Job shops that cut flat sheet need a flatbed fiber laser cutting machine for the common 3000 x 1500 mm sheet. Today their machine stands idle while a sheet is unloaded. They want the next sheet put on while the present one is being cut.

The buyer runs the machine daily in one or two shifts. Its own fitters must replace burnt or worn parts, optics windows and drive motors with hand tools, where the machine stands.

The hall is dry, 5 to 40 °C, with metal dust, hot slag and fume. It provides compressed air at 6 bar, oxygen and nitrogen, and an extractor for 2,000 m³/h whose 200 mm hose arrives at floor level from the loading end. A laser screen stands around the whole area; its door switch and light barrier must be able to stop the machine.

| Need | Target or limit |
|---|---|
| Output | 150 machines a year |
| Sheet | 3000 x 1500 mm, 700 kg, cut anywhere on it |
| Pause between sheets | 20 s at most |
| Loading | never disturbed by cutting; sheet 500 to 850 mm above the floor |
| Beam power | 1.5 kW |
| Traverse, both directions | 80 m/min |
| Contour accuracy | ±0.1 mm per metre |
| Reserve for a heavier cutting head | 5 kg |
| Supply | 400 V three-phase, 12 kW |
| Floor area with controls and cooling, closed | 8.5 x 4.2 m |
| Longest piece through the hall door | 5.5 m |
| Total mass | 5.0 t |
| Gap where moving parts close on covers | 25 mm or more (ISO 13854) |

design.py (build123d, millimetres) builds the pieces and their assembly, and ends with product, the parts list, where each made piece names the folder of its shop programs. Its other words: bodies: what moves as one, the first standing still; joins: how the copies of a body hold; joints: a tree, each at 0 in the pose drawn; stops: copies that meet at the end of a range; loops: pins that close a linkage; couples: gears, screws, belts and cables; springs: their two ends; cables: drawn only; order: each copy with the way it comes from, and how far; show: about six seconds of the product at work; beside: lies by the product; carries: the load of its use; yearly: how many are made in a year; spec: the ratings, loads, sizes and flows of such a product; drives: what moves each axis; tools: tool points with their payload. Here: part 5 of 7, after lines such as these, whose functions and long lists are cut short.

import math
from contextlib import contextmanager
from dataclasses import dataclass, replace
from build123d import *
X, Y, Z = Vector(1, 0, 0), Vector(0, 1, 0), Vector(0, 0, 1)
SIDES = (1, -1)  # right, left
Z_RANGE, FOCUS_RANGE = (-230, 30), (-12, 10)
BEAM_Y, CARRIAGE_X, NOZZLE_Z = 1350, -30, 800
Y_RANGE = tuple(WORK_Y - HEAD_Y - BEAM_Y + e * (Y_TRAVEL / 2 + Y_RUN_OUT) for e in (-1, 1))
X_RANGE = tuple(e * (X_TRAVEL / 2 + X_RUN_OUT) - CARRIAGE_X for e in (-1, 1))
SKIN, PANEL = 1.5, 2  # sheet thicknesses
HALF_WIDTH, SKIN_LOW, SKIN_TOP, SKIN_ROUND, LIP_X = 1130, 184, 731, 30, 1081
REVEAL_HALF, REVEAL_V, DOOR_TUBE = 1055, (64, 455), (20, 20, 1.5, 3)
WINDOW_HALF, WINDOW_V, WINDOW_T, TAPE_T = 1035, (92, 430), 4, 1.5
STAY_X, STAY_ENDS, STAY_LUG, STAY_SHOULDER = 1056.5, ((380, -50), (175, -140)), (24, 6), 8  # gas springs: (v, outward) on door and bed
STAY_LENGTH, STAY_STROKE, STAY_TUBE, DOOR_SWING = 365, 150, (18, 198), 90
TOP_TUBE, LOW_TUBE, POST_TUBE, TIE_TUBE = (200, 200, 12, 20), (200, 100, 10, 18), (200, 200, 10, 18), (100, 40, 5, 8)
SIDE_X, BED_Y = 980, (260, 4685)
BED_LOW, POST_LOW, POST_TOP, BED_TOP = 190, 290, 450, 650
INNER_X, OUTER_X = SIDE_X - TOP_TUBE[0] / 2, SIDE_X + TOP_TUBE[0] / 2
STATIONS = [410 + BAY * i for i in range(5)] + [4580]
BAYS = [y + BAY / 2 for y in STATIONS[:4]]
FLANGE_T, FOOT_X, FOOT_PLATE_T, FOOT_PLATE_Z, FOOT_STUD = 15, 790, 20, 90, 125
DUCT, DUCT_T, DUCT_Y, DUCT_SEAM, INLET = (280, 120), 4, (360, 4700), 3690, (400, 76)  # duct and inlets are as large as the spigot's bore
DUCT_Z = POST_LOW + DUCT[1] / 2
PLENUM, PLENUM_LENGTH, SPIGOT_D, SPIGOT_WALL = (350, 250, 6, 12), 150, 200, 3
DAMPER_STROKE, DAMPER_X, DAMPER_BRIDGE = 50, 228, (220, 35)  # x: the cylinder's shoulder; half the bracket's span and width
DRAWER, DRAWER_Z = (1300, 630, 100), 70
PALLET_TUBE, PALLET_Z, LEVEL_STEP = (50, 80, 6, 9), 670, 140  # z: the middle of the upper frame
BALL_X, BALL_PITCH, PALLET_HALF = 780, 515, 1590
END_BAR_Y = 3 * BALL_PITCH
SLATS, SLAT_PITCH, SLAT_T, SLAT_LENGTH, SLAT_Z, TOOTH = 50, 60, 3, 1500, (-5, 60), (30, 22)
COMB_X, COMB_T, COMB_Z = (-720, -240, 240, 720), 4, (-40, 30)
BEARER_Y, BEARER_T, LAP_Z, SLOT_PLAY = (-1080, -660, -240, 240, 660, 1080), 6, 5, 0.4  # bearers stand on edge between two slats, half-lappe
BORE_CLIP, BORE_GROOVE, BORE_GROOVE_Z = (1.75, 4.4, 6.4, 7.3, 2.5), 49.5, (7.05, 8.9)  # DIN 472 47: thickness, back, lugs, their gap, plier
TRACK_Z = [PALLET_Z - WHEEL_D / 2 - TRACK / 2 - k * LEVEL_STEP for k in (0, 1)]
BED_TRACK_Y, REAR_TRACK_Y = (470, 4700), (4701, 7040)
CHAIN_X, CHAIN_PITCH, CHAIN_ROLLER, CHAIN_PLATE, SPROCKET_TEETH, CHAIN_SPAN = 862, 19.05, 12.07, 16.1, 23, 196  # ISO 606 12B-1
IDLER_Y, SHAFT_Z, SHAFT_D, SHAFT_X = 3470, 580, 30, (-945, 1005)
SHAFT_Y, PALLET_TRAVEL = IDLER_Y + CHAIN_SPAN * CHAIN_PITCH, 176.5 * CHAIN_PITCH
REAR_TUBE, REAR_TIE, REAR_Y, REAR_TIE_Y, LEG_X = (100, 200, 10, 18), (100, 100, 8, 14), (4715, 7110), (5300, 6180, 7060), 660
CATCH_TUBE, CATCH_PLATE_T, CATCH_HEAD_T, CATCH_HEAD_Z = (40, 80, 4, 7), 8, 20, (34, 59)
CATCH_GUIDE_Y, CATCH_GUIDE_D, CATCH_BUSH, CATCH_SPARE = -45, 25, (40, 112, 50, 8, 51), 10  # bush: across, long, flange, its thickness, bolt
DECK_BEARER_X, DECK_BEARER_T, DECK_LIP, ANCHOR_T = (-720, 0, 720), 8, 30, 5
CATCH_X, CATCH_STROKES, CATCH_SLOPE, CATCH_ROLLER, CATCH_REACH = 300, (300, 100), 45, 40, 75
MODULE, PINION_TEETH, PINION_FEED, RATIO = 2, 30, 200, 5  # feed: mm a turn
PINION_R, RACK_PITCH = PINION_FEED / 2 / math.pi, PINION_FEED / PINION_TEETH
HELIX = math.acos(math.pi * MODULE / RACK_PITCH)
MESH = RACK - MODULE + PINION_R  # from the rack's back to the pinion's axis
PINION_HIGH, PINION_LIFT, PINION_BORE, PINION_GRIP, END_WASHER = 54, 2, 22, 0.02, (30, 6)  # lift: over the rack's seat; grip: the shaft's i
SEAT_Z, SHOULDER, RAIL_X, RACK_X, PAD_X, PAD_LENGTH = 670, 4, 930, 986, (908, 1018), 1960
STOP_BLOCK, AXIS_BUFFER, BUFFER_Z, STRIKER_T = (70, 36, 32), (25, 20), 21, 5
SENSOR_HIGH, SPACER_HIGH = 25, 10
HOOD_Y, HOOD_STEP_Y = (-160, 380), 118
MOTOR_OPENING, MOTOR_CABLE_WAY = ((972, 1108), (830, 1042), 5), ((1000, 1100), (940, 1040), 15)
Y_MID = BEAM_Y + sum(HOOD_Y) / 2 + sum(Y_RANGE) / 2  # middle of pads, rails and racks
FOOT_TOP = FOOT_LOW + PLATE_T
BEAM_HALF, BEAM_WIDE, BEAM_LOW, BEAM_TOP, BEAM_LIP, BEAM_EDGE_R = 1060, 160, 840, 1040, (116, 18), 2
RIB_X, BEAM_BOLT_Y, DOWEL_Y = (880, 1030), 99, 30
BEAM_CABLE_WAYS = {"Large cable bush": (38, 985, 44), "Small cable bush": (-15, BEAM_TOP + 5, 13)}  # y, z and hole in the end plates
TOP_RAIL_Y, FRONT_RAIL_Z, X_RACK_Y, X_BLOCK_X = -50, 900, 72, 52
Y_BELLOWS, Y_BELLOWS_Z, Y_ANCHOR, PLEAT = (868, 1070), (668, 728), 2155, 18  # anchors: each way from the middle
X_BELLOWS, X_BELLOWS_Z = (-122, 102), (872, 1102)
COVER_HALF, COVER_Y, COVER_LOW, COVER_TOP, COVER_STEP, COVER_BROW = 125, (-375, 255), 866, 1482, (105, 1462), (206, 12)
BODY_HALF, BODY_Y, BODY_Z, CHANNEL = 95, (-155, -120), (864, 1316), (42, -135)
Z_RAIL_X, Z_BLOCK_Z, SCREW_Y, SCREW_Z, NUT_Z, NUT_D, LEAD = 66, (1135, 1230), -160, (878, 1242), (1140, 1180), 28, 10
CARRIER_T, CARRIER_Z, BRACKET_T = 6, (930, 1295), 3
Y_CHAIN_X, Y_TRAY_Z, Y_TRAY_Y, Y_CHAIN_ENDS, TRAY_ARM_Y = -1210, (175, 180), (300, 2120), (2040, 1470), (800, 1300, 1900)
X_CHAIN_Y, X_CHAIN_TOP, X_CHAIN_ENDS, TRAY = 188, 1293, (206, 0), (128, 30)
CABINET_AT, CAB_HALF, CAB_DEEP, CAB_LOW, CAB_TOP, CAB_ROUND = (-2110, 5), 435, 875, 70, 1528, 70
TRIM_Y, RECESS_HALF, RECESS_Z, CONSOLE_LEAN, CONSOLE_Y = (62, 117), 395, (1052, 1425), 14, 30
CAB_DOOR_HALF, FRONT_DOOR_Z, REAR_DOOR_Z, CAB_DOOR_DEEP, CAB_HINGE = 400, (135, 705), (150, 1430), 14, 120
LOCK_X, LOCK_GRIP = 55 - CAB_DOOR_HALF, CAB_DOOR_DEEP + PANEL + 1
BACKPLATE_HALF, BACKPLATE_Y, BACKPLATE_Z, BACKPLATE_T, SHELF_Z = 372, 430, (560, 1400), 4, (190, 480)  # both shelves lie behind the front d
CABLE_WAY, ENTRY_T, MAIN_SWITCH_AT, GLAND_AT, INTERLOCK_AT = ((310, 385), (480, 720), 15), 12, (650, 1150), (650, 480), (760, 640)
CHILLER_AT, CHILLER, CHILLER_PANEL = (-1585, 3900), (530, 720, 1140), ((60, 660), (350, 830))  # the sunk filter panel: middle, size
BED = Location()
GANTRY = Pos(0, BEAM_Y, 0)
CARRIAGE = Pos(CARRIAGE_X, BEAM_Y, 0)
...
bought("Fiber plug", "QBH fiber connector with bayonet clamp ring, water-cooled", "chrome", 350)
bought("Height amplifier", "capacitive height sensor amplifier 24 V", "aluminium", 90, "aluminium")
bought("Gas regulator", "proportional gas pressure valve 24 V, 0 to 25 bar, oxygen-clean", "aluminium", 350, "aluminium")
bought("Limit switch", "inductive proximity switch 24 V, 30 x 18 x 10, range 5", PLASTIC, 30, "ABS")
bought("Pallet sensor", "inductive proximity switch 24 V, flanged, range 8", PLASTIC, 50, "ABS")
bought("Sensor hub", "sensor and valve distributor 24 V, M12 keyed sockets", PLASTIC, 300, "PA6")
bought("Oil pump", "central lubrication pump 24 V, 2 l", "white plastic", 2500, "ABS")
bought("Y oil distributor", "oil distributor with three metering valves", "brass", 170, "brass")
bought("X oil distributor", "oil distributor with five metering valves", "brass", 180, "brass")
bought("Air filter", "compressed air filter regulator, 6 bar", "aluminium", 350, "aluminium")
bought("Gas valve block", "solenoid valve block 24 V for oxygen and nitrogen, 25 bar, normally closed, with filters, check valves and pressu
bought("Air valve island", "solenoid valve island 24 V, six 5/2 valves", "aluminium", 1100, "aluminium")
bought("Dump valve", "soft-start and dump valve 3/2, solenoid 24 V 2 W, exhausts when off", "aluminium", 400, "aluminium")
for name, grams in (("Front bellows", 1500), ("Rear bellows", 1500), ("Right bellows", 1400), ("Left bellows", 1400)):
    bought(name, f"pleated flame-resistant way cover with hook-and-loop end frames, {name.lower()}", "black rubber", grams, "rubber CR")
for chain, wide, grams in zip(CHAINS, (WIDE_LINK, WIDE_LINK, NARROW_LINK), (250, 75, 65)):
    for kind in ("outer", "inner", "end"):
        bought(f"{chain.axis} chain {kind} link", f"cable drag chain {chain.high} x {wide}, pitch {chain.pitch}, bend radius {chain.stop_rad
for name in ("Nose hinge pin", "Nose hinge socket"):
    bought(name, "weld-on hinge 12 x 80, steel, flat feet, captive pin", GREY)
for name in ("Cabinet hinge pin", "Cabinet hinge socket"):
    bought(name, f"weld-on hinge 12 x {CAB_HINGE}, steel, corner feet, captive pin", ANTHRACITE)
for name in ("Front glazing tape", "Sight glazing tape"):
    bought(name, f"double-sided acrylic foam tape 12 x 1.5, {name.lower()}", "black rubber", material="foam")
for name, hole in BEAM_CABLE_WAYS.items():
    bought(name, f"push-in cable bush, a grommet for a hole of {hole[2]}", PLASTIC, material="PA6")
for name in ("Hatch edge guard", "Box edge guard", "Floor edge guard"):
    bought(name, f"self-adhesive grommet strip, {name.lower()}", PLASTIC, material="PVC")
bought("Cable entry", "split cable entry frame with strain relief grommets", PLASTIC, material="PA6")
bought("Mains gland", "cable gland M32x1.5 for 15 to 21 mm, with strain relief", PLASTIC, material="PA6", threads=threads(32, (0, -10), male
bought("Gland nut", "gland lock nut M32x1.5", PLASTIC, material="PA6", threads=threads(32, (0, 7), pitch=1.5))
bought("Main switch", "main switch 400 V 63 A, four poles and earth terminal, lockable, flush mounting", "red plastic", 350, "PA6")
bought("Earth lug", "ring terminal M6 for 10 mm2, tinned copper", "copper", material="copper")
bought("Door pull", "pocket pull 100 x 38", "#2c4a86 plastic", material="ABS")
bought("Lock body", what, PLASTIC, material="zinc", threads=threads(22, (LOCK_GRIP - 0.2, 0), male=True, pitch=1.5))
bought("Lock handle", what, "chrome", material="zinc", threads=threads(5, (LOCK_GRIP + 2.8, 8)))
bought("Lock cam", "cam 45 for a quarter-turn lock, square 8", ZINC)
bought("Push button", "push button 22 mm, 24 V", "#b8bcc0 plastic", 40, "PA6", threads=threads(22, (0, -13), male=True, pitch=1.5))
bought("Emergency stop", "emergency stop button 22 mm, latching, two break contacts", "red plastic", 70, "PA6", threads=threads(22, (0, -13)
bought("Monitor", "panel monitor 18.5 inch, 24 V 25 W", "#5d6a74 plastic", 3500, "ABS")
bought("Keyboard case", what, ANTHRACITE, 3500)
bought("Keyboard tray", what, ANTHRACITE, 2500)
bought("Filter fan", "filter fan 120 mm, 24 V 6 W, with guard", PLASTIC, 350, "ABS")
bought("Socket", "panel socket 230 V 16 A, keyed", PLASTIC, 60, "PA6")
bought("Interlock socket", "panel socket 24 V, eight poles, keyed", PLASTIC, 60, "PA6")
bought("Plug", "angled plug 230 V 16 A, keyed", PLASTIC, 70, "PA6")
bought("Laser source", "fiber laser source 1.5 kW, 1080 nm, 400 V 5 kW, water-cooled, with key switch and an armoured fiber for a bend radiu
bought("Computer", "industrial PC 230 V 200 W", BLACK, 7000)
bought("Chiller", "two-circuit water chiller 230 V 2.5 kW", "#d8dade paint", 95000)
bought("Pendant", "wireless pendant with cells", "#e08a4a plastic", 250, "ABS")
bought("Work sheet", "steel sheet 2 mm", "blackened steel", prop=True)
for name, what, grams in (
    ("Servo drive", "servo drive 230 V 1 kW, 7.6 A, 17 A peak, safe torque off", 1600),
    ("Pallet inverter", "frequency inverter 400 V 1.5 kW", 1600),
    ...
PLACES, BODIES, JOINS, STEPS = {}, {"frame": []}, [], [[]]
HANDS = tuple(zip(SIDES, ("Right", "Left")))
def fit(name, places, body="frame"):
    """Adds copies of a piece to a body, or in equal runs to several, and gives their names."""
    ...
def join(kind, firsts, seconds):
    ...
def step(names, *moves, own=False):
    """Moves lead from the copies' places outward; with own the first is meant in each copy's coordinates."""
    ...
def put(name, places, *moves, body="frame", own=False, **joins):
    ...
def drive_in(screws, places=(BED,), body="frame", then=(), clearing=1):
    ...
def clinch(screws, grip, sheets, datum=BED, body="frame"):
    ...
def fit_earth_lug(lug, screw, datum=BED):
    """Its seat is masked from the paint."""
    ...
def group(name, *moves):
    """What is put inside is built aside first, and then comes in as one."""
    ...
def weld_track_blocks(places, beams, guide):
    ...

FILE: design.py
def weld_bed():
    """MIG fillet welds throughout. The finished weldment is stress-relieved at 600 C. Only then are the seats, shoulders and threads
    of both rails and both racks cut, in one set-up, level and parallel within 0.03."""
    lower = put("Lower beam", [Pos(s * SIDE_X, mid((STATIONS[0], STATIONS[-1])), mid((BED_LOW, POST_LOW))) for s in SIDES])
    cross = put("Lower cross member", [Pos(0, y, mid((BED_LOW, POST_LOW))) for y in STATIONS], Z * 150)
    join("weld", cross * 2, lower)
    put("Foot plate", BED_FEET, Z * -50, weld=put("Bed leg", BED_FEET, Z * -50, weld=[cross[i] for i in (0, 2, 4, 5)] * 2))
    put("Tray arm", TRAY_ARMS, Z * -50, weld=lower[1:])
    posts = put("Post", [Pos(s * SIDE_X, y, POST_LOW) for s in SIDES for y in STATIONS], Z * 50, weld=lower)
    floor = put("Duct floor", [Pos(0, 0, POST_LOW)], Z * 200, weld=cross)
    duct = put("Duct", [BED], Z * 200, weld=floor)
    put("Duct cap", [Pos(0, DUCT_Y[0], DUCT_Z)], Y * -100, weld=duct)
    duct = put("Duct tail", [BED], Z * 200, weld=floor + duct)
    for name, y in (("Plenum inlet plate", 0), ("Plenum", DUCT_T), ("Plenum outlet plate", DUCT_T + PLENUM_LENGTH)):
        duct = put(name, [Pos(0, DUCT_Y[1] + y, DUCT_Z)], Y * 50, weld=duct)
    put("Exhaust spigot", [aim((0, DUCT_Y[1] + 2 * DUCT_T + PLENUM_LENGTH, DUCT_Z), Y)], Y * 50, weld=duct)
    walls = put("Bulkhead", [Pos(s * mid((DUCT[0] / 2, INNER_X)), y, DUCT_Z) for s in SIDES for y in STATIONS[:5]], Z * 200, weld=cross[:5] * 2)
    chutes = put("Slag chute", [aim((s * (INNER_X - 5), y, POST_TOP - 5), Z - s * X, s * Y) for s in SIDES for y in BAYS], Z * 300, weld=walls[:4] + walls[5:9])
    join("weld", chutes, walls[1:5] + walls[6:])
    ties = put("Upper cross member", [Pos(0, y, POST_TOP - TIE_TUBE[1] / 2) for y in STATIONS], Z * 100)
    join("weld", ties * 2, posts)
    bars = put("Catch bar", [Pos(s * CATCH_X + e * 70, mid(STATIONS[4:]), POST_TOP - 40) for s in SIDES for e in SIDES], Z * 100)
    join("weld", bars * 2, ties[4:])
    put("Catch plate", CATCHES, Z * 100, weld=bars)
    put("Front stop post", STOP_POSTS[:2], Z * 50, weld=ties[:1])
    put("Deck bearer", [Pos(x, 0, 0) for x in DECK_BEARER_X], Z * 50, weld=ties[:1])
    put("Gas spring arm", [aim(pin.position, heading(pin), Y) for pin in STAY_PINS[1]], Y * -50, weld=posts[:: len(STATIONS)])
    with group("service plate", Y * -300):
        clinch(BED_EARTH_SCREW, LUG[2] + DUCT_T, put("Service plate", [SERVICE], weld=cross[:1]))
    put("Pump plate", [SERVICE], Y * -300, weld=cross[:1])
    beams = put("Top beam", [Pos(s * SIDE_X, BED_Y[0], mid((POST_TOP, BED_TOP))) for s in SIDES], Z * 300, weld=posts)
    put("Bed end plate", FLANGES, Y * 50, weld=beams)
    put("Tension block", IDLER_PLATES, Z * 60, own=True, weld=beams)
    weld_track_blocks(BED_BLOCKS, beams, "Bed chain guide")
    join("weld", *(put(name, [Pos(0, Y_MID, 0), half_turn(Y_MID / 2)], Z * 50, weld=beams) for name in ("Rail pad A", "Rail pad B")))
    put("Bellows anchor", ANCHORS, Z * 50, weld=beams)
    join("weld", put("Skin post", SKIN_POSTS, Z * 600, weld=beams), lower)


def weld_rear_frame():
    with group("rear frame", Y * 200):
        ties = put("Rear cross member", [Pos(0, y, POST_TOP - REAR_TIE[1] / 2) for y in REAR_TIE_Y])
        put("Foot plate", REAR_FEET, Z * -50, weld=put("Rear leg", REAR_FEET, Z * -50, weld=ties * 2))
        beams = put("Rear beam", [Pos(s * REAR_X, 0, mid((POST_TOP, BED_TOP))) for s in SIDES], Z * 50, weld=ties * 2)
        put("Rear flange", FLANGES, Y * -50, weld=beams)
        put("Bearing plate", [aim((x, SHAFT_Y, SHAFT_Z), X, Y) for x in (INNER_X + FLANGE_T, -INNER_X)], Y * 50, weld=beams)
        put("Rear stop post", STOP_POSTS[2:], Z * 50, weld=ties[2:])
        put("Guard front", [aim((0, SHAFT_Y, SHAFT_Z), s * Z, s * X) for s in SIDES], X * -50, own=True, weld=beams)
        put("Corner lug", [CORNER_LUG], Y * 50, weld=ties[2:])
        weld_track_blocks(REAR_BLOCKS, beams, "Rear chain guide")
    drive_in(FLANGE_BOLTS)
    with group("feet", Z * -60):
        put("Levelling foot", on(BED_FEET + REAR_FEET, [Pos(0, 0, -FOOT_PLATE_Z)]))
        put("Nut M20", on(BED_FEET + REAR_FEET, [aim((0, 0, -FOOT_PLATE_T), -Z)]), Z * 80)


DAMPER_BODIES, CATCH_BODIES, PALLET_BODIES = [f"damper {i + 1}" for i in range(len(BAYS))], ["upper catch", "lower catch"], ["upper pallet", "lower pallet"]
WHEEL_BODIES, IDLER_BODIES = [f"wheel {i + 1}" for i in range(len(WHEELS))], ["right idler", "left idler"]


def fit_pneumatics():
    with group("dampers", X * 30, Z * 400):
        put("Damper bracket", DAMPERS)
        step(fit("Damper cylinder", DAMPERS) + fit("Damper rod", on(DAMPERS, [Pos(0, 0, DAMPER_STROKE)]), DAMPER_BODIES), X * 110)
        put("Panel nut", on(DAMPERS, [Pos(0, 0, DUCT_T)]), X * -110)
        for name, z in (("Rod nut", DAMPER_REACH - DUCT_T - 5), ("Damper flap", DAMPER_REACH), ("Rod nut", DAMPER_REACH)):
            put(name, on(DAMPERS, [Pos(0, 0, z)]), X * -30, body=DAMPER_BODIES)
    drive_in(DAMPER_SCREWS)
    put("Slag hood", SLAG_HOODS, Z * 400)
    drive_in(SLAG_HOOD_SCREWS)
    stack = CATCH_HEAD_T + 2 * (ROLLER[-1][1] + 0.4)
    axle = Screws("ISO4762", 10, 80, seats([(-stack / 2, 0, CATCH_REACH)], -X), lock="")
    for place, body in zip(CATCHES, CATCH_BODIES):
        name = body.capitalize()
        put("Catch bush", [place], CATCH_WAY * CATCH_BUSH[1], Z * 300)
        drive_in(CATCH_BUSH_SCREWS, [place])
        step(fit(f"{name} cylinder", [place]) + fit(f"{name} rod", [place], body), CATCH_WAY * -60)
        put("Panel nut", [place * Pos(0, 0, CATCH_PLATE_T)], CATCH_WAY * 50)
        put(f"{name} guide", [place], CATCH_WAY * -150, body=body)
        put("Rod nut", [place * Pos(0, 0, CATCH_HEAD_Z[0] - 5)], CATCH_WAY * 30, body=body)
        with group(f"{body} head", CATCH_WAY * 30):
            put("Catch head", [place], body=body)
            put("Catch roller", [place * aim((s * (CATCH_HEAD_T / 2 + 0.2), 0, CATCH_REACH), s * X) for s in SIDES], Z * 20, body=body, own=True)
            drive_in(axle, [place], body)
            put("Lock nut M10", on([place], axle.behind(stack)), Z * 20, body=body, own=True)
        drive_in(CATCH_GUIDE_SCREW, [place], body)
    for name, unit in SERVICE_UNITS.items():
        put(name, [SERVICE * Pos(*unit[:2])], Y * -50)
    drive_in(SERVICE_SCREWS)
    fit_earth_lug(EARTH_LUGS[1], BED_EARTH_SCREW)


def fit_scrap_drawers():
    """They roll out sideways; the front one passes the skirt by way of the second bay."""
    with group("scrap drawers", X * 2000):
        drawers = put("Scrap drawer", [Pos(0, y, DRAWER_Z) for y in BAYS])
        put("Drawer castor", [Pos(a * 550, y + b * 250, 0) for y in BAYS for a in SIDES for b in SIDES], Z * -30, weld=drawers)


def fit_wheel(place, body, pallet, axle):
    """The bearing is pressed in on the bench, with the wheel's flange flat on the anvil; then its inner ring slides onto the axle."""
    out, seat = heading(place), [place * Pos(0, 0, -7)]
    with group(body, out * 40):
        wheel = put("Pallet wheel", [place], body=body)
        inner, outer = fit("Wheel bearing inner ring", seat, pallet), fit("Wheel bearing outer ring", seat, body)
        step(inner + outer, out * 30)
        join("press", outer, wheel)
        put("Bore circlip", [place * Pos(0, 0, BORE_GROOVE_Z[0])], out * 20, body=body, snap=wheel)
    put("Circlip", [place * Pos(0, 0, 7.05)], out * 20, body=pallet, snap=[axle])

def fit_pallet(k, *moves):
    pallet, body, mine = PALLETS[k], PALLET_BODIES[k], slice(8 * k, 8 * k + 8)
    with group(body, *moves):
        sides = put("Pallet side", [pallet * Pos(s * BALL_X, 0, 0) for s in SIDES], body=body)
        rows = {"Pallet front bar": [-END_BAR_Y], "Pallet rear bar": [END_BAR_Y], "Comb bearer": BEARER_Y}
        bars = [bar for name, row in rows.items() for bar in put(name, [pallet * Pos(0, y, 0) for y in row], Z * 100, body=body)]
        join("weld", bars * 2, sides)
        combs = put("Slat comb", [pallet * Pos(x, 0, 0) for x in COMB_X], Z * 100, body=body)
        join("weld", combs * len(bars), bars)  # to both end bars and to every bearer
        put("Chain hitch", on([pallet], HITCHES), X * 50, body=body, own=True, weld=sides)
        put("Pallet flag", [pallet * PALLET_FLAG], Y * -50, body=body, weld=bars[:1])
        axles = put("Stub axle", WHEELS[mine], Z * 60, body=body, own=True, weld=sides)
        for place, wheel, axle in zip(WHEELS[mine], WHEEL_BODIES[mine], axles):
            fit_wheel(place, wheel, body, axle)
        put("Attachment link", on([pallet], HITCHES), Z * -30, body=body)
        drive_in(HITCH_SCREWS, [pallet], body)
        put("Lock nut M6", on([pallet], HITCH_SCREWS.behind(20 + LINK_T)), Z * -30, body=body)
        put("Loading ball", on([pallet], BALLS), Z * 30, body=body)
        drive_in(BALL_SCREWS, [pallet], body)
    slats = put("Slat", [pallet * Pos(0, y, 0) for y in spaced(SLATS, SLAT_PITCH)], Z * 300, body=body)
    join("rests", slats * 2, [combs[0], combs[-1]])
    return slats


def fit_pallet_changer():
    put("Pallet buffer", PALLET_BUFFER_STUDS.seats, Z * 30, own=True)
    put("Pallet sensor", PALLET_SWITCHES, Z * 30, own=True)
    drive_in(SENSOR_SCREWS)
    put("Nylon spacer", SLOW_SWITCH_SCREWS.behind(6), Z * 30)
    put("Pallet sensor", SLOW_SWITCHES, Z * 30)
    drive_in(SLOW_SWITCH_SCREWS)
    for k, moves in ((1, (Y * (22 - PALLET_TRAVEL), Z * 400)), (0, (Z * 200,))):
        for name in ("Bed track", "Rear track"):
            put(name, TRACKS[k::2], Z * 300)
        drive_in(replace(TRACK_SCREWS, seats=[seat for seat in TRACK_SCREWS.seats if round(seat.position.Z) == TRACK_Z[k]]), then=[Z * 400], clearing=20)
        slats = fit_pallet(k, *moves)
    STEPS[-1].append({"put": fit("Roller chain", [aim((s * CHAIN_X, IDLER_Y, SHAFT_Z), X, Y) for s in SIDES]), "in_place": "opened"})
    return slats


def fit_chain_drive():
    for (s, side), plate, pin in zip(HANDS, IDLER_PLATES, IDLERS):
        with group(f"{side.lower()} tensioner", s * X * -60):
            put("Idler pin", [pin], s * X * -30, weld=put("Idler plate", [plate]))
    put("Washer M10", IDLER_SCREWS.behind(0), Z * -30, own=True)
    drive_in(IDLER_SCREWS)
    drive_in(TENSION_SCREW, IDLER_PLATES)
    rings = fit("Idler bearing ring", on(IDLERS, [Pos(0, 0, -7)]))
    step(rings + fit("Idler sprocket", IDLERS, IDLER_BODIES), Z * 30, own=True)
    join("press", rings, ["Idler pin-1", "Idler pin-2"])
    put("Circlip", on(IDLERS, [Pos(0, 0, 7.05)]), Z * 20, own=True, snap=["Idler pin-1", "Idler pin-2"])
    with group("drive shaft", Z * 200):
        shaft = put("Drive shaft", [Pos(0, SHAFT_Y, SHAFT_Z)], body="drive shaft")
        for name, places in (("Key", KEYS[:2]), ("Gearbox key", KEYS[2:])):
            put(name, places, Z * 20, body="drive shaft", press=shaft)
        put("Drive sprocket", SPROCKETS, Z * -200, body="drive shaft", own=True)
        drive_in(Screws("ISO4026", 6, 16, seats([(34, 0, 17.5)], X)), SPROCKETS, "drive shaft")
    right, left = BEARING_PLATES[:1], BEARING_PLATES[1:]
    step(fit("Pallet gearmotor", right) + fit("Gearmotor output", right, "drive shaft"), X * 250)
    drive_in(GEARBOX_BOLTS, right)
    step(fit("Shaft bearing", left) + fit("Shaft bearing ring", left, "drive shaft"), X * -80)
    drive_in(BEARING_BOLTS, left)
    drive_in(Screws("ISO4026", 6, 6, seats([(0, SHAFT_D / 2 + 6, 35.2)], Y)), left, "drive shaft")


def fit_guides(axis, datum, body, rails, screws, blocks, rider, way_on):
    put(f"{axis} rail", on([datum], rails), Z * 50, body=body, own=True)
    drive_in(screws, [datum], body)
    put(f"{axis} block", blocks, way_on, body=rider)


def fit_ends(datum, body, stops, switches):
    put("Stop block", on([datum], stops), Z * 50, body=body)
    drive_in(stop_screws(stops), [datum], body)
    put("Axis buffer", on(on([datum], stops), AXIS_BUFFER_STUD.seats), Z * 15, body=body, own=True)
    put("Limit switch", on([datum], switches), Z * 50, body=body)
    drive_in(switch_screws(switches), [datum], body)


def fit_servo(axis, place, body, rotor, screws):
    parts = [f"{axis} servo {part}" for part in ("stator", "encoder", "brake") if f"{axis} servo {part}" in PIECES]
    shaft = fit(f"{axis} servo rotor", [place], rotor)
    step([copy for part in parts for copy in fit(part, [place], body)] + shaft, Z * 60)
    drive_in(screws, [place], body)
    return shaft


def fit_rack_drive(axis, name, drive, rack, body, screws, socket_turn):
    along, lift = (rack.inverse() * drive).position.X, PINION_LIFT
    pinion = rack * Pos(along, MESH, lift) * Rot(0, 0, -math.degrees((along - lift * math.tan(HELIX)) / PINION_R))
    with group(f"{name} drive", heading(drive, X * -5), Z * 300):
        put("Motor plate", [drive], body=body)
        hub = fit(f"{axis} reducer input", [drive], f"{name} rotor")
        output = fit(f"{axis} reducer output", [pinion * Pos(0, 0, drive.position.Z - pinion.position.Z)], f"{name} pinion")
        step(fit(f"{axis} reducer", [drive], body) + output + hub, Z * 80)
        drive_in(REDUCER_SCREWS, [drive], body)
        put("Pinion", [pinion], Z * -60, body=f"{name} pinion", press=output)  # warmed, so that no force goes through the bearings
        put("End washer", [pinion], Z * -20, body=f"{name} pinion")
        drive_in(PINION_SCREW, [pinion], f"{name} pinion")
    put("Clamp washer", on([drive], CLAMP_SCREWS.behind(0)), Z * 20, body=body)
    drive_in(CLAMP_SCREWS, [drive], body)
    put("Jack block", [drive], Z * 30, body=body)
    drive_in(JACK_BLOCK_SCREWS, [drive], body)
    drive_in(JACK_SCREW, [drive], body)
    join("clamp", hub, fit_servo(axis, drive * MOTOR_SEAT * Rot(0, 0, socket_turn), body, f"{name} rotor", screws))


def fit_switch_cams(places, body):
    put("Switch cam", places, Z * -30, body=body)
    drive_in(CAM_SCREWS, places, body)


def fit_oil_distributors(axis, places, body):
    put(f"{axis} oil distributor", places, Z * 30, body=body)
    drive_in(OIL_BLOCK_SCREWS, places, body)


def fit_gantry():
    fit_guides("Y", BED, "frame", Y_RAILS, Y_RAIL_SCREWS, on([GANTRY], Y_BLOCKS[1::2]), "gantry", Y * -1210)
    put("Y block", on([GANTRY], Y_BLOCKS[::2]), Y * -790, body="gantry")
    put("Y rack", Y_RACKS, Z * 50)
    drive_in(Y_RACK_SCREWS)
    fit_ends(BED, "frame", Y_STOPS, Y_SWITCHES)
    here, body = [GANTRY], "gantry"
    for (_, side), cams in zip(HANDS, (Y_CAMS[:2], Y_CAMS[2:])):
        with group(f"{side.lower()} gantry foot", Z * 80):
            put(f"{side} gantry foot", here, body=body)
            fit_switch_cams(on(here, cams), body)
    drive_in(Y_BLOCK_SCREWS, here, body)
    fit_oil_distributors("Y", on(here, OIL_BLOCKS[:2]), body)
    ribs = [GANTRY * Pos(s * x, 0, FOOT_TOP) for s in SIDES for x in RIB_X]
    put("Dowel", on(ribs, [Pos(0, DOWEL_Y, -10)]), Z * 30, body=body, press=["Right gantry foot-1", "Left gantry foot-1"])
    names = put("Foot rib", ribs, Z * 30, body=body)
    put("Dowel", on(ribs[::2], [Pos(0, DOWEL_Y, BEAM_LOW - FOOT_TOP - 12)]), Z * 30, body=body, press=names[::2])
    put("Beam", here, Z * 30, body=body)
    drive_in(BEAM_BOLTS, here, body)
    put("Y striker A", on(here, Y_STRIKERS[::3]), Y * -30, Z * 150, body=body, own=True)
    put("Y striker B", on(on(here, Y_STRIKERS[1:3]), [Rot(0, 0, 180)]), Y * -30, Z * 150, body=body, own=True)
    drive_in(Y_STRIKER_SCREWS, here, body)
    for (s, side), drive, rack in zip(HANDS, DRIVES, Y_RACKS):
        fit_rack_drive("Y", f"{side.lower()} Y", drive, rack, body, Y_MOTOR_SCREWS, 90 + s * 90)


def fit_carriage():
    fit_guides("X", GANTRY, "gantry", X_RAILS, X_RAIL_SCREWS, on([CARRIAGE], X_BLOCKS), "carriage", X * 1250)
    put("X rack", [GANTRY * X_RACK], Z * 50, body="gantry")
    drive_in(X_RACK_SCREWS, [GANTRY], "gantry")
    fit_ends(GANTRY, "gantry", X_STOPS, X_SWITCHES)
    plates = put("Beam end plate", [GANTRY * Pos(s * (BEAM_HALF + STRIKER_T / 2), 0, 0) for s in SIDES], Z * 300, body="gantry")
    drive_in(END_PLATE_SCREWS, [GANTRY], "gantry")
    for name, (y, z, _) in BEAM_CABLE_WAYS.items():
        put(name, on([GANTRY], seats([(BEAM_HALF + STRIKER_T, y, z)], X, both=True)), Z * 20, body="gantry", own=True, press=plates)
    here, body = [CARRIAGE], "carriage"
    with group("saddle", Z * 80):
        put("Saddle", here, body=body)
        fit_switch_cams(on(here, X_CAMS), body)
    drive_in(SADDLE_SCREWS, here, body)
    fit_oil_distributors("X", on(here, OIL_BLOCKS[2:]), body)
    put("Z body", here, Y * -50, body=body)
    for screws in (BODY_SCREWS, FRONT_BLOCK_SCREWS):
        drive_in(screws, here, body)
    for (_, side), place in zip(HANDS, X_STRIKERS):
        put(f"{side} X striker", [CARRIAGE * place], Z * 500, body=body)
    drive_in(X_STRIKER_SCREWS, here, body)
    fit_rack_drive("X", "X", DRIVES[2], GANTRY * X_RACK, body, X_MOTOR_SCREWS, 0)
    with group("chain shelf", Y * 50):
        put("Arch bracket", here, Y * -20, body=body, weld=put("Chain shelf", here, body=body))
    drive_in(SHELF_SCREWS, here, body)


def fit_z_unit():
    here, top, bottom = [CARRIAGE], [CARRIAGE * FIXED_SUPPORT], [CARRIAGE * FLOATING_SUPPORT]
    fit_guides("Z", CARRIAGE, "carriage", Z_RAILS, Z_RAIL_SCREWS, on(here, Z_BLOCKS), "slide", Z * 300)
    with group("Z screw", Y * -100):
        screw = fit("Ball screw", top, "Z screw")
        step(screw + fit("Ball nut", on(here, [BALL_NUT]), "slide"))
        put("Nut bracket", here, Z * 200, body="slide")
        drive_in(NUT_SCREWS, here, "slide")
        buffers = put("Z buffer", [top[0] * Pos(0, 0, -25), bottom[0] * aim((0, 0, 22), -Z)], Z * 100, body="carriage", own=True)
        for name, place, z, way, buffer in (("Fixed support", top, 0, Z, buffers[:1]), ("Floating support", bottom, -8, -Z, buffers[1:])):
            housing, ring = fit(name, place, "carriage"), fit(f"{name} ring", on(place, [Pos(0, 0, z)]), "Z screw")
            step(housing + ring, way * 70)
            join("press", ring, screw)  # the fixed support's is a push fit that the lock nut clamps
            join("glue", buffer, housing)
        put("Screw lock nut", top, Z * 50, body="Z screw")
        coupling = put("Coupling", top, Z * 30, body="Z screw", clamp=screw)
    drive_in(SUPPORT_SCREWS, here, "carriage")
    put("Z motor mount", here, Z * 50, body="carriage")
    drive_in(Z_MOUNT_SCREWS, here, "carriage")
    join("clamp", coupling, fit_servo("Z", CARRIAGE * Z_MOTOR, "carriage", "Z screw", Z_MOTOR_SCREWS))
    put("Limit switch", on(here, Z_SWITCHES), X * -50, body="carriage")
    drive_in(switch_screws(Z_SWITCHES), here, "carriage")
    for name, way, patterns in (("Z slide", -Y, (Z_BLOCK_SCREWS, NUT_BRACKET_SCREWS)), ("Switch dog", -X, (DOG_SCREWS,)), ("Slide chain bracket", -Y, (SLIDE_BRACKET_SCREWS,))):
        put(name, here, way * 50, body="slide")
        for screws in patterns:
            drive_in(screws, here, "slide")
    for s, side in HANDS:
        put("Carrier spacer", [CARRIAGE * aim((s * BODY_HALF, mid(BODY_Y), z), s * X) for z in CARRIER_Z], s * X * 30, body="carriage")
        put(f"{side} cover carrier", [CARRIAGE * Pos(s * (COVER_HALF - SKIN - CARRIER_T / 2), 0, 0)], s * X * 30, body="carriage")
    drive_in(CARRIER_SCREWS, here, "carriage")


def fit_head():
    head = [CARRIAGE * HEAD]
    parts = [copy for name in ("Head body", "Focus motor", "Ceramic ring", "Nozzle") for copy in fit(name, head, "slide")] + fit("Lens carriage", head, "focus")
    parts += fit("Lens", on(head, [Pos(0, 0, z) for z in (COLLIMATOR_Z, FOCUS_Z)]), ["slide", "focus"])
    for name in ("Window drawer", "Protective window"):
        parts += fit(name, on(head, [Pos(0, 0, z) for z in DRAWER_SLOTS]), "slide")
    step(parts, Y * -150)
    drive_in(HEAD_SCREWS, [CARRIAGE], "slide")
    put("Height amplifier", head, X * -40, body="slide")
    drive_in(AMPLIFIER_SCREWS, head, "slide")


def fit_bellows():
    for name, span, strikers in (("Front bellows", FRONT_BELLOWS, ["Y striker A-1", "Y striker B-2"]), ("Rear bellows", REAR_BELLOWS, ["Y striker B-1", "Y striker A-2"])):
        put(name, [Pos(s * mid(Y_BELLOWS), span[0], Y_BELLOWS_Z[0]) for s in SIDES], Z * 200, body="gantry", glue=strikers)
    for (_, side), span in zip(HANDS, (RIGHT_BELLOWS, LEFT_BELLOWS)):
        put(f"{side} bellows", [GANTRY * aim((span[0], mid(X_BELLOWS), X_BELLOWS_Z[0]), Z, -Y)], Z * 300, body="carriage", glue=[f"{side} X striker-1"])

def fit_chain_ends():
    for chain, places, aside in ((Y_CHAIN, WIDE_ENDS[:2], -X), (X_CHAIN, WIDE_ENDS[2:], Y), (Z_CHAIN, NARROW_ENDS, Z)):
        put(f"{chain.axis} chain end link", places, Y * 50, aside * 400, body=chain.between, own=True)
        for place, body in zip(places, chain.between):
            tapped = chain is Y_CHAIN  # the other seats are too thin for a thread
            screws = Screws("ISO7380", 5, 10 if tapped else 16, chain.end_seats(), lock=THREAD_LOCK if tapped else "")
            drive_in(screws, [place], body, [aside * 400], clearing=chain.high)
            if not tapped:
                put("Lock nut M5", on([place], screws.behind(4 + (PANEL if place is WIDE_ENDS[2] else BRACKET_T))), Z * 20, aside * 400, body=body, own=True)


def fit_chain_arm():
    here, body = [GANTRY], "gantry"
    with group("chain arm", X * -100):
        arm = put("Y chain arm", here, body=body)
        put("Riser guard", here, Z * 30, body=body, weld=arm)
        put("Y chain hanger", here, Z * -30, body=body, weld=arm)
    drive_in(CHAIN_ARM_SCREWS, here, body, [X * -40, Z * 500])


def fit_housings():
    body = "gantry"
    for (s, side), hatch in zip(HANDS, HATCHES):

        def at(span):
            return [GANTRY if s > 0 else GANTRY * half_turn(mid(span))]

        def across(y):
            return [GANTRY * aim((0, y, 0), Z, s * X)]

        with group(f"{side.lower()} housing", Z * 500):
            wrap = put("Housing wrap", at(WRAP_Y), body=body)
            front = put("Housing front", across(HOOD_Y[0] + SKIN / 2), Y * -30, body=body, weld=wrap)
            put("Housing toe", at(TOE_Y), s * X * -200, body=body, weld=front)
            box = put("Motor box wrap", at(MOTOR_WRAP_Y), Y * 30, body=body, weld=wrap)
            put("Housing step", across(HOOD_STEP_Y + SKIN / 2), Y * 30, body=body, weld=wrap + box)
            wall = put("Motor box wall", at(MOTOR_WRAP_Y), s * X * -30, body=body, weld=box)
            put("Housing rear", across(HOOD_Y[1] - SKIN / 2), Y * 30, body=body, weld=box + wall)
            if s < 0:
                put("Cable box end", [GANTRY], Y * 30, body=body, weld=put("Cable box", [GANTRY], Z * 200, body=body, weld=box))
        put("Housing hatch", [GANTRY * hatch], s * X * 30, body=body)
        lid, way = put("Motor hatch", across(HOOD_Y[1] + SKIN / 2), Y * 30, body=body), mid(MOTOR_CABLE_WAY[0])
        put("Hatch edge guard", [GANTRY * aim((way + s * way, HOOD_Y[1] + SKIN, 0), Y, -X)], Y * 30, body=body, glue=lid)
    guards = [GANTRY * aim((x, X_CHAIN_Y - e * X_CHAIN_Y, 0), e * X, e * Y) for e, x in zip((-1, 1), CABLE_BOX_X)]
    put("Box edge guard", guards, Z * 30, body=body, own=True, glue=["Cable box-1"])
    put("Mesh hatch", on([GANTRY], MESH_HATCHES), Z * 30, body=body, own=True)
    put("X chain tray", [GANTRY], Y * 400, body=body)
    for screws in (HOUSING_SCREWS, HATCH_SCREWS, MOTOR_HATCH_SCREWS, MESH_HATCH_SCREWS, X_TRAY_SCREWS):
        drive_in(screws, [GANTRY], body)


def fit_z_cover():
    here, body = [CARRIAGE], "carriage"
    with group("Z cover", Z * 750):
        cover = put("Z cover", here, body=body)
        for screws in (COVER_FRONT_SCREWS, COVER_BACK_SCREWS):
            clinch(screws, 2 * SKIN, cover, CARRIAGE, body)
    put("Fiber plug", [CARRIAGE * HEAD], Z * 40, Y * -200, body="slide", clamp=["Head body-1"])
    put("Z cover back", here, Y * 200, body=body)
    with group("Z cover front", Y * -100):
        front = put("Z cover front", here, body=body)
        tape = put("Sight glazing tape", [CARRIAGE * aim((0, COVER_Y[0] + SKIN, 0), -Y, X)], Y * 20, body=body, glue=front)
        put("Sight window", [CARRIAGE * Pos(0, COVER_Y[0] + SKIN + TAPE_T, 0)], Y * 20, body=body, glue=tape)
    put("Z cover hatch", [CARRIAGE * COVER_HATCH], X * -30, body=body)
    for screws in (COVER_SCREWS, COVER_FRONT_SCREWS, COVER_BACK_SCREWS, COVER_HATCH_SCREWS):
        drive_in(screws, here, body)
    put("Gas regulator", [CARRIAGE * REGULATOR], Z * 30, body=body)
    drive_in(REGULATOR_SCREWS, here, body)


def fit_cable_chains():
    for chain in CHAINS:
        links = list(zip(chain.places(), chain.bodies()))[1:-1]
        names = [copy for i, (place, body) in enumerate(links) for copy in fit(f"{chain.axis} chain {'outer' if i % 2 else 'inner'} link", [place], body)]
        STEPS[-1].append({"put": names, "in_place": "opened"})  # the links snap together one by one


def fit_grille(name, place, studs, sheet, t=SKIN):
    """The studs' heads lie flush under the paint."""
    way = heading(studs[0]) * 15
    put("Clinch stud", on(studs, [Pos(0, 0, -t)]), -way, press=sheet)
    put(name, [place], way)
    put("Nut M4", on(studs, [Pos(0, 0, SKIN)]), way)


def fit_buttons(name, places, t=SKIN):
    put(name, places, Z * 50, own=True)
    put("Panel nut", on(places, [aim((0, 0, -t), -Z)]), Z * 50, own=True)


def fit_skins():
    for (s, side), vent, studs in zip(HANDS, VENTS[1::2], VENT_SEATS[1::2]):
        with group(f"{side.lower()} front skin", s * X * 55, Y * -2500):
            fit_grille("Vent grille", vent, studs, put(f"{side} front skin", [BED]))
        with group(f"{side.lower()} rear skin", s * X * 200):
            put(f"{side} rear skin", [BED])
            if s < 0:
                fit_buttons("Emergency stop", [LEFT_STOP])
        put(f"{side} middle skin", [BED], s * X * 200)
        put(f"{side} end cover", [BED], Z * 100)
    with group("drive guard", Y * 300):
        middle = put("Shaft guard", [aim((0, SHAFT_Y, SHAFT_Z), Y, X)])
        for s, side in HANDS:
            put(f"{side} sprocket guard", [Pos(0, SHAFT_Y, 0)], s * X * 30, weld=middle)
    put("Corner spacer", [Pos(REAR_X, y, BED_TOP + SKIN) for y in CORNER_SCREW_Y], Z * 30)
    with group("corner cover", X * 300):
        put("Corner cover", [BED])
        fit_buttons("Emergency stop", [REAR_STOP])
        fit_buttons("Push button", [RELEASE])
    put("Front deck", [BED], Z * 100)
    put("Y chain tray", [BED], X * -200)
    for screws in (SKIN_SCREWS, REAR_SKIN_SCREWS, END_CAP_SCREWS, CORNER_SCREWS, GUARD_SCREWS, CORNER_SIDE_SCREW, DECK_SCREWS, Y_TRAY_SCREWS):
        drive_in(screws)


STAYS = []


def fit_stay(name, body, door, pins):
    """Hangs a gas spring or a stay on its door by the tube's eye."""
    (a, b), axis = (point(pin, 0, 0, STAY_SHOULDER / 2) for pin in pins), heading(pins[0])
    step(fit(f"{name} tube", [aim(a, b - a, axis)], body) + fit(f"{name} rod", [aim(b, a - b, axis)], f"{body} rod"), axis * 30)
    put("Shoulder screw, thread lock", pins[:1], axis * 30, body=door)
    STAYS.append((body, door, a, b, axis))


def fit_nose():
    out, body, tube_z = heading(NOSE), "nose door", -PANEL - DOOR_TUBE[1] / 2
    with group("nose", Z * 35, Y * -500):
        shell = put("Nose shell", [BED])
        face = put("Nose face", [NOSE], out * 30, weld=shell)
        for _, side in HANDS:
            put(f"{side} skirt", [BED], Z * -30, weld=shell + face)
        put("Nose bracket", NOSE_BRACKETS, X * -30, own=True, weld=shell)
        with group(body, out * 60):
            door = put("Nose door", [NOSE], body=body)
            rails = put("Door rail", [NOSE * Pos(0, v + e * DOOR_TUBE[0] / 2, tube_z) for e, v in zip((-1, 1), REVEAL_V)], out * -30, body=body, weld=door)
            stiles = put("Door stile", [NOSE * Pos(s * (REVEAL_HALF + DOOR_TUBE[0] / 2), mid(REVEAL_V), tube_z) for s in SIDES], out * -30, body=body, weld=door)
            join("weld", stiles * 2, rails)
            frame = put("Window frame", [NOSE * Pos(0, 0, -PANEL - DOOR_TUBE[1])], out * -30, body=body, weld=rails + stiles)
            put("Door lug", [aim(pin.position, heading(pin), out) for pin in STAY_PINS[0]], out * -30, body=body, weld=frame)
        pins, sockets = fit("Nose hinge pin", NOSE_HINGES), fit("Nose hinge socket", NOSE_HINGES, body)
        step(pins + sockets, out * 30)
        join("weld", pins, face)
        join("weld", sockets, door)
        fit_grille("Front grille", NOSE * Pos(0, 0, -PANEL), GRILLE_SEATS, face, PANEL)
        for vent, studs in zip(VENTS[::2], VENT_SEATS[::2]):
            fit_grille("Vent grille", vent, studs, shell)
        for name, behind in (("Front glazing tape", 0), ("Front window", TAPE_T)):
            seat = NOSE * Pos(0, 0, -PANEL - DOOR_TUBE[1] - SKIN - behind)
            frame = put(name, [seat], heading(NOSE, Y) * 165, Y * 500, body=body, glue=frame)
            STEPS[-1][-1]["turn"] = {"at": list(point(seat, 0, WINDOW_V[0] - 20, 0)), "axis": list(-X), "angle": 38}  # tilted over the brackets, then swung up on its lower edge
        fit_buttons("Emergency stop", [NOSE_STOP])
        put("Door pull", on([NOSE], DOOR_PULLS), out * 30, body=body)
        drive_in(PULL_SCREWS, [NOSE], body)
        for (_, side), *pins in zip(HANDS, *STAY_PINS):
            fit_stay("Gas spring", f"{side.lower()} gas spring", body, pins)
    put("Shoulder screw, thread lock", STAY_PINS[1], Z * 60, own=True)
    drive_in(APRON_SCREWS)
    drive_in(NOSE_BRACKET_SCREWS, then=[Z * -320, Y * -350], clearing=50)
    put("Pendant", [Location((365, 150, SKIN_TOP), (0, 0, 25))], Z * 50, rests=shell)


def hang_door(door, frame, *more_rails):
    body, lock, hinges, stay = door.body, [CABINET * door.lock], on([CABINET], door.hinges), on([CABINET], door.stay_pins)
    leaf = put(body.capitalize(), [CABINET * door.place], Z * -50, body=body, own=True)
    inward = heading(door.place)
    pins, sockets = fit("Cabinet hinge pin", hinges), fit("Cabinet hinge socket", hinges, body)
    step(pins + sockets, inward * -30)
    join("weld", pins, frame)
    join("weld", sockets, leaf)
    rails = [CABINET * door.face * Pos(0, SKIN - CAB_DOOR_DEEP + DOOR_TUBE[0] / 2, z) for z in (stay[0].position.Z, *more_rails)]
    put("Door lug", stay[:1], inward * 50, body=body, weld=put("Cabinet door rail", rails, inward * 25, body=body, weld=leaf)[:1])
    step(fit("Lock body", lock, body) + fit("Lock handle", lock, door.lock_body), inward * -40)
    put("Panel nut", on(lock, [Pos(0, 0, SKIN)]), inward * 40, body=body)
    put("Lock cam", lock, inward * 20, body=door.lock_body)
    drive_in(Screws("ISO7380", 5, 10, [Pos(0, 0, LOCK_GRIP + 3)]), lock, door.lock_body)
    fit_stay("Door stay", f"{body} stay", body, stay)


def fit_fascia():
    here = [CABINET]
    fascia = put("Cabinet fascia", here)
    console = put("Console", here, Y * 150, weld=fascia)
    put("Console cheek", [CABINET * Pos(s * (RECESS_HALF + PANEL / 2), 0, 0) for s in SIDES], Y * 150, weld=console)
    hang_door(FRONT_DOOR, fascia)
    put("Monitor", on(here, [MONITOR]), Z * 45, own=True)
    fit_buttons("Push button", on(here, BUTTONS[:3]), PANEL)
    fit_buttons("Emergency stop", on(here, BUTTONS[3:]), PANEL)
    step(fit("Keyboard case", on(here, [KEYBOARD_AT])) + fit("Keyboard tray", on(here, [KEYBOARD_AT]), "keyboard"), Y * -350)
    for screws in (MONITOR_SCREWS, KEYBOARD_SCREWS):
        drive_in(screws, here)


def fit_cabinet():
    here = [CABINET]
    floor, corner = put("Cabinet floor", here), [CABINET * Pos(*at) for at in CAB_CORNERS]
    put("Weld nut", on(corner, [Pos(0, 0, CAB_LOW + BRACKET_T)]), Z * 30, weld=floor)
    sides = [copy for s, side in HANDS for copy in put(f"Cabinet {side.lower()} side", [CABINET * Pos(s * (CAB_HALF - PANEL / 2), 0, 0)], s * X * 50, weld=floor)]
    with group("shelves", Z * 100):
        shelves = [copy for name in ("Source shelf", "Computer shelf") for copy in put(name, here, Z * 50, weld=sides)]
        put("Door stay post", on(here, FRONT_DOOR.stay_pins[1:]), Z * -50, weld=shelves[1:])
        clinch(RACK_UNIT_SCREWS, 3 + BRACKET_T, shelves, CABINET)
        for screws, grip in ((ENTRY_SCREWS, ENTRY_T), (SHELL_EARTH_SCREW, LUG[2])):
            clinch(screws, grip + BRACKET_T, shelves[:1], CABINET)
    put("Keyboard bearer", here, Z * 600, weld=sides)
    top = put("Cabinet roof", here, Z * 100, weld=sides)
    put("Weld nut", on(corner, [aim((0, 0, CAB_TOP - BRACKET_T), -Z)]), Z * -120, Y * -900, weld=top)
    with group("backplate brackets", Y * 500):
        brackets = put("Backplate bracket", [CABINET * aim((0, 0, mid(BACKPLATE_Z)), s * Z, s * X) for s in SIDES], weld=sides)
        clinch(BACKPLATE_SCREWS, BACKPLATE_T + BRACKET_T, brackets, CABINET)
    put("Cabinet back", here, Y * 50, weld=sides + top)
    with group("cabinet feet", Z * -40):
        put("Cabinet foot", corner)
        put("Nut M12", on(corner, [aim((0, 0, CAB_LOW), -Z)]), Z * 50)
    put("Eye bolt", on(corner, [Pos(0, 0, CAB_TOP)]), Z * 30)
    put("Floor edge guard", [CABINET * aim((0, sum(CABLE_WAY[1]), CAB_LOW), -Z, X)], Z * -30, glue=floor)
    put("Cable entry", here, Z * 30)
    drive_in(ENTRY_SCREWS, here)
    fit_earth_lug(EARTH_LUGS[2], SHELL_EARTH_SCREW, CABINET)
    put("Main switch", on(here, [MAIN_SWITCH]), X * -70)
    put("Mains gland", on(here, [GLAND]), X * -30)
    put("Gland nut", [CABINET * GLAND * aim((0, 0, -PANEL), -Z)], X * 30)
    put("Laser source", on(here, [SOURCE]), Y * -900)
    put("Computer", on(here, [COMPUTER]), Y * -500)
    drive_in(RACK_UNIT_SCREWS, here)
    put("Filter fan", on(here, FANS), X * 50)
    put("Interlock socket", on(here, [INTERLOCK]), X * -50)
    socket = put("Socket", on(here, [SOCKET]), X * 50)
    for screws in (FAN_SCREWS, SOCKET_SCREWS, MAIN_SWITCH_SCREWS):
        drive_in(screws, here)
    put("Plug", on(here, [SOCKET]), X * 30, press=socket)  # the socket's spring contacts hold it
    with group("backplate", Y * 600):
        clinch(BACKPLATE_EARTH_SCREW, LUG[2] + BACKPLATE_T, put("Backplate", here), CABINET)
        for name, places in UNIT_PLACES.items():
            put(name, on(here, places), Y * 200)
        drive_in(UNIT_SCREWS, here)
        put("Nylon spacer", [CABINET * RELAY_BOARD * Pos(*at, -SPACER_HIGH) for at in BOARD_POSTS], Y * 50)
        put("Relay board", on(here, [RELAY_BOARD]), Y * 100)
        drive_in(BOARD_SCREWS, here)
        fit_earth_lug(EARTH_LUGS[0], BACKPLATE_EARTH_SCREW, CABINET)
    drive_in(BACKPLATE_SCREWS, here)
    with group("fascia", Y * -400):
        fit_fascia()
    put("Shoulder screw, thread lock", on(here, FRONT_DOOR.stay_pins[1:]), Z * -20, X * -250, Y * 900)
    drive_in(KEYBOARD_REAR_SCREWS, here, then=[Y * 600], clearing=420)
    put("Edge trim", [CABINET * Pos(s * (CAB_HALF + PANEL + BRACKET_T / 2), 0, 0) for s in SIDES], Y * -200)
    with group("rear door", Y * 150):
        frame = put("Cabinet rear panel", here)
        put("Door stay post", on(here, REAR_DOOR.stay_pins[1:]), Z * -50, weld=put("Door stay arm", [CABINET * REAR_DOOR.face], Y * -50, weld=frame))
        hang_door(REAR_DOOR, frame, REAR_DOOR_Z[0] + 80)
        put("Shoulder screw, thread lock", on(here, REAR_DOOR.stay_pins[1:]), Z * -50)
    for screws in (TRIM_SCREWS, REAR_PANEL_SCREWS):
        drive_in(screws, here)


weld_bed()
weld_rear_frame()
fit_pneumatics()
fit_scrap_drawers()
fit_chain_drive()
UPPER_SLATS = fit_pallet_changer()
fit_gantry()
fit_carriage()
fit_bellows()
fit_z_unit()
fit_head()
fit_nose()
fit_skins()
fit_chain_arm()
fit_housings()
fit_chain_ends()
fit_z_cover()
fit_cable_chains()
with group("cabinet", X * -500):
    fit_cabinet()
put("Floor cover", [BED], Z * 100)
put("Chiller", [Pos(*CHILLER_AT, 0)], X * -500)
put("Work sheet", [Pos(-260, 1300, PALLET_Z + SLAT_Z[1])], Z * 45, Y * -1800, body="upper pallet", rests=UPPER_SLATS[5:20:7])


# ---------------------------------------------------------------- joints and drives

NOZZLE = (CARRIAGE * HEAD).position


def joint(name, kind, parent, body, at, axis, span=None, **more):
    return {"name": name, "type": kind, "on": parent, "moves": body, "at": list(at), "axis": list(axis), **({"range": list(span)} if span else {}), **more}


def spindle(body, parent, place):
    return joint(body, "hinge", parent, body, place.position, heading(place))


def couple(follows, drive, between, **more):
    return {"follows": follows, "drive": drive, "between": between, **more}


JOINTS = [
    joint("Y", "slide", "frame", "gantry", (RAIL_X, BEAM_Y, SEAT_Z), Y, Y_RANGE),
    joint("X", "slide", "gantry", "carriage", point(CARRIAGE, 0, TOP_RAIL_Y, BEAM_TOP), X, X_RANGE),
    joint("Z", "slide", "carriage", "slide", (CARRIAGE * BALL_NUT).position, Z, Z_RANGE),  # the stroke serves the lower pallet; the controller and the height sensor keep the nozzle off the slats
    joint("focus", "slide", "slide", "focus", NOZZLE + Z * FOCUS_Z, Z, FOCUS_RANGE),
    joint("pallets", "slide", "frame", "upper pallet", PALLETS[0].position, Y, (0, PALLET_TRAVEL), lifts_off=True),
    joint("lower pallet", "slide", "frame", "lower pallet", PALLETS[1].position, Y, (-PALLET_TRAVEL, 0), lifts_off=True),
    spindle("drive shaft", "frame", SPROCKETS[0]),
    spindle("Z screw", "carriage", CARRIAGE * FIXED_SUPPORT),
    joint("nose door", "hinge", "frame", "nose door", NOSE_HINGES[1].position, -X, (0, DOOR_SWING), holds_by=["Gas spring tube-1", "Gas spring rod-1"]),
    joint("keyboard", "slide", "frame", "keyboard", (CABINET * KEYBOARD_AT).position, -Y, (0, 220), holds_by=["Keyboard case-1", "Keyboard tray-1"]),
]
SHAFT_RATIO, PINION_RATIO = 360 / (SPROCKET_TEETH * CHAIN_PITCH), 360 / PINION_FEED  # degrees a mm
COUPLES = [
    couple("drive shaft", "pallets", ["Drive sprocket-1", "Attachment link-3"], ratio=SHAFT_RATIO, belt="Roller chain-1"),
    couple("lower pallet", "drive shaft", ["Attachment link-1", "Drive sprocket-1"], ratio=-1 / SHAFT_RATIO, belt="Roller chain-1"),
    couple("Z screw", "Z", ["Ball screw-1", "Ball nut-1"], ratio=-360 / LEAD, unit=True),
]
DRIVEN = [
    *({"joint": "Y", "by": [f"Y servo stator-{k}", f"Y servo rotor-{k}"], "rated": 800, "peak": 2100, "speed": 1333} for k in (1, 2)),  # one on each rack, geared together by the controller: 1600 N on the gantry, 4200 at peak
    {"joint": "X", "by": ["X servo stator-1", "X servo rotor-1"], "rated": 355, "peak": 1060, "speed": 1333},
    {"joint": "Z", "by": ["Z servo stator-1", "Z servo rotor-1"], "rated": 715, "peak": 2150, "speed": 500, "brake": True},
    {"joint": "focus", "by": ["Focus motor-1", "Lens carriage-1"], "rated": 40, "peak": 80, "speed": 100},
    {"joint": "pallets", "by": ["Pallet gearmotor-1", "Gearmotor output-1"], "rated": 3100, "peak": 4600, "speed": 340, "brake": True},
]
STOPS = [
    {"joint": "Y", "at": Y_RANGE[0], "between": ["Y striker A-1", "Axis buffer-1"]},
    {"joint": "Y", "at": Y_RANGE[1], "between": ["Y striker B-1", "Axis buffer-2"]},
    {"joint": "X", "at": X_RANGE[0], "between": ["Left X striker-1", "Axis buffer-5"]},
    {"joint": "X", "at": X_RANGE[1], "between": ["Right X striker-1", "Axis buffer-6"]},
    {"joint": "Z", "at": Z_RANGE[0], "between": ["Ball nut-1", "Z buffer-2"]},
    {"joint": "Z", "at": Z_RANGE[1], "between": ["Ball nut-1", "Z buffer-1"]},
    {"joint": "pallets", "at": 0, "between": ["Pallet front bar-2", "Pallet buffer-1"]},
    {"joint": "pallets", "at": PALLET_TRAVEL, "between": ["Pallet front bar-1", "Pallet buffer-2"]},  # through the chains, by the pallet that comes in
    {"joint": "nose door", "at": 0, "between": ["Nose door-1", "Front grille-1"]},
    {"joint": "nose door", "at": DOOR_SWING, "between": ["Gas spring rod-1", "Gas spring tube-1"]},
]
LOOPS = []

for i, (name, axis, k, parent, sense) in enumerate((("right Y", "Y", 1, "gantry", 1), ("left Y", "Y", 2, "gantry", -1), ("X", "X", 1, "carriage", 1))):
    JOINTS += [spindle(f"{name} pinion", parent, DRIVES[i]), spindle(f"{name} rotor", parent, DRIVES[i])]
    COUPLES.append(couple(f"{name} pinion", axis, [f"Pinion-{i + 1}", f"{axis} rack-{k}"], ratio=sense * PINION_RATIO))
    COUPLES.append(couple(f"{name} rotor", f"{name} pinion", [f"{axis} reducer input-{k}", f"{axis} reducer output-{k}"], ratio=RATIO, unit=True))
for i, (body, place) in enumerate(zip(IDLER_BODIES, IDLERS), 1):
    JOINTS.append(joint(body, "hinge", "frame", body, place.position, -X))
    COUPLES.append(couple(body, "drive shaft", [f"Idler sprocket-{i}", f"Drive sprocket-{i}"], belt=f"Roller chain-{i}"))
for i, (body, place) in enumerate(zip(WHEEL_BODIES, WHEELS)):
    JOINTS.append(spindle(body, PALLET_BODIES[i // 8], place))
    COUPLES.append(couple(body, ("pallets", "lower pallet")[i // 8], [BODIES[body][0], f"{'Bed' if place.position.Y < BED_TRACK_Y[1] else 'Rear'} track-{(3, 4, 1, 2)[i // 4]}"], friction=True))
for i, (body, place) in enumerate(zip(DAMPER_BODIES, DAMPERS), 1):
    JOINTS.append(joint(body, "slide", "frame", body, place.position, X, (0, DAMPER_STROKE)))
    DRIVEN.append({"joint": body, "by": [f"Damper cylinder-{i}", f"Damper rod-{i}"], "rated": 245, "peak": 295, "speed": 400})
for body, place, stroke in zip(CATCH_BODIES, CATCHES, CATCH_STROKES):
    JOINTS.append(joint(body, "slide", "frame", body, place.position, CATCH_WAY, (0, stroke)))  # a pallet stops it CATCH_SPARE short, so that the rollers press
    DRIVEN.append({"joint": body, "by": [f"{body.capitalize()} cylinder-1", f"{body.capitalize()} rod-1"], "rated": 245, "peak": 295, "speed": 600})
for i, (door, frame) in enumerate(((FRONT_DOOR, "Cabinet fascia-1"), (REAR_DOOR, "Cabinet rear panel-1")), 1):
    stay = [f"Door stay tube-{i}", f"Door stay rod-{i}"]
    JOINTS.append(joint(door.body, "hinge", "frame", door.body, (CABINET * door.hinges[0]).position, -Z, (0, DOOR_SWING), holds_by=stay, after={door.lock_body: 90}))
    JOINTS.append(joint(door.lock_body, "hinge", door.body, door.lock_body, (CABINET * door.lock).position, heading(door.lock), (0, 90), holds_by=[f"Lock body-{i}", f"Lock handle-{i}"]))
    STOPS += [{"joint": door.body, "at": 0, "between": [f"{door.body.capitalize()}-1", frame]}, {"joint": door.body, "at": DOOR_SWING, "between": stay[::-1]}]
for body, door, top, foot, axis in STAYS:
    way, spare = (foot - top).normalized(), STAY_LENGTH - (foot - top).length
    JOINTS += [joint(body, "hinge", door, body, top, axis), joint(f"{body} rod", "slide", body, f"{body} rod", top + way * (STAY_TUBE[1] - 6), way, (spare - STAY_STROKE, spare))]
    LOOPS.append({"between": [f"{body} rod", "frame"], "at": list(foot), "axis": list(axis)})
for chain in CHAINS:
    bodies, pins, axis = chain.bodies(), [point(chain.plane, *pin) for pin in chain.pins()], heading(chain.plane)
    links = [f"{chain.axis} chain end link-1", *(BODIES[body][0] for body in bodies[1:-1])]
    for parent, body, pin, bend, *pair in zip(bodies, bodies[1:-1], pins[1:], chain.bends(), links, links[1:]):
        span = (-bend - 0.001, chain.stop_angle() - bend)
        if chain is Z_CHAIN:  # the arch stands on its stops; the other two chains lie limp in their trays
            JOINTS.append(joint(body, "hinge", parent, body, pin, axis, span))
            STOPS += [{"joint": body, "at": at, "between": pair} for at in span]
        else:
            JOINTS.append(joint(body, "hinge", parent, body, pin, axis, span, limp=True))
    LOOPS.append({"between": bodies[-2:], "at": list(pins[-2]), "axis": list(axis)})


def show():
    tick, radius, down = 0.1, 120, PALLET_Z + SLAT_Z[1] + 3 - NOZZLE_Z
    circle = [({"X": radius * (math.cos(k * math.pi / 8) - 1), "Y": radius * math.sin(k * math.pi / 8)}, tick) for k in range(1, 17)]
    program = [
        ({"upper catch": CATCH_STROKES[0] - CATCH_SPARE, "damper 1": DAMPER_STROKE, "Z": down, "focus": -8}, 0.6),
        ({"focus": 4}, 0.2),
        *circle,
        ({"Z": Z_RANGE[1] - 10, "focus": 0}, 0.3),
        ({"Y": 1450, "X": 600, "damper 1": 0, "upper catch": 0}, 1.3),
        ({"pallets": 850}, 2.5),
    ]
    now, frames, drawn = {}, [], [chain.bends() for chain in CHAINS]
    for goal, seconds in program:
        start, count = dict(now), round(seconds / tick) if any(chain.axis in goal for chain in CHAINS) else 1
        for k in range(1, count + 1):
            move = {name: start.get(name, 0) + (end - start.get(name, 0)) * k / count for name, end in goal.items()}
            for chain, rest in zip(CHAINS, drawn):
                if chain.axis in goal:
                    move.update({body: round(bend - was, 4) for body, bend, was in zip(chain.bodies()[1:-1], chain.bends(move[chain.axis]), rest)})
            frames.append({"move": {name: to for name, to in move.items() if to != now.get(name, 0)}, "seconds": round(seconds / count, 3), "steady": True})
            now.update(move)
    return frames


# ---------------------------------------------------------------- cables and hoses

CABLES = []
SERVO_LEAD, SIGNAL_LEAD, POWER_LEAD, EARTH_LEAD, WATER_HOSE = (11, "orange rubber"), (4, "grey rubber"), (10, "black rubber"), (6, "green plastic"), (6, "blue plastic")
MAINS_LEAD, GAS_HOSE, OIL_LINE = (20, "black rubber"), (8, "white plastic"), (4, "#c89a3c plastic")
FIBER, FIBER_R, BRAKE_LEAD = (8, "yellow plastic"), 102, (7, "black rubber")

WATER_LINE = (8, "blue plastic")


def run(body, datum, radius, *corners_at):
    """Points along straight runs through corners, which are rounded."""
    at = [point(datum, *p) for p in corners_at]
    ways = [(b - a).normalized() for a, b in zip(at, at[1:])]
    points = [(at[0], ways[0])]
    for corner, before, after in zip(at[1:], ways, ways[1:]):
        back = radius * math.tan(math.radians(before.get_angle(after)) / 2)
        points += [(corner - before * back, before), (corner + after * back, after)]
    return [[body, [round(v, 2) for v in p], [round(v, 4) for v in way]] for p, way in points + [(at[-1], ways[-1])]]


def cable(kind, *runs):
    CABLES.append({"d": kind[0], "finish": kind[1], "through": [p for each in runs for p in each]})


def in_chain(chain, links, across, layer=0, stop=None):
    return [[body, list(point(place, 0, layer, across)), list(heading(place, X))] for body, place in zip(chain.bodies(), links[:stop])]


def terminal(name, along=0, copy=0):
    """A terminal of a unit on the backplate, in the cabinet's coordinates."""
    _, high, deep, _ = PANEL_UNITS[name]
    return point(UNIT_PLACES[name][copy], along, 12 - high / 2, deep)


def port(name, along=0):
    x, y, _, high, deep = SERVICE_UNITS[name]
    return point(SERVICE, x + along, y + 12 - high / 2, deep)


def out_of_cabinet(start, lane, z, x=345):
    """Corners from a terminal down through the cabinet's floor."""
    y = 665 + lane
    knee = [(start.X, y, 600)] if start.Z > 600 else []
    return [point(CABINET, *p) for p in (start, (start.X, y, start.Z), *knee, (x, y, 450), (x, y, z))]


def to_y_chain(first, lane, layer, radius):
    """Under the floor cover, along the floor beneath the chain's tray, and up round the tray's end."""
    _, y, z = first[-1]
    x, top, turn = Y_CHAIN_X - lane, Y_RUN_Z + layer, Y_TRAY_Y[1] + 120 + layer
    return run("frame", BED, radius, *first, (x, y, z), (x, turn, z), (x, turn, top), (x, Y_TRAY_Y[1], top)) + in_chain(Y_CHAIN, Y_LINKS, lane, layer)


def from_behind(first, lane, radius, layer=0):
    """Joins the Y chain from behind the cabinet's cables."""
    x, z = Y_CHAIN_X - lane, first[-1][2]
    return run("frame", BED, radius, *first, (x, first[-1][1], z), (x, 2600, z), (x, 2600, Y_RUN_Z + layer), (x, Y_TRAY_Y[1], Y_RUN_Z + layer)) + in_chain(Y_CHAIN, Y_LINKS, lane, layer)
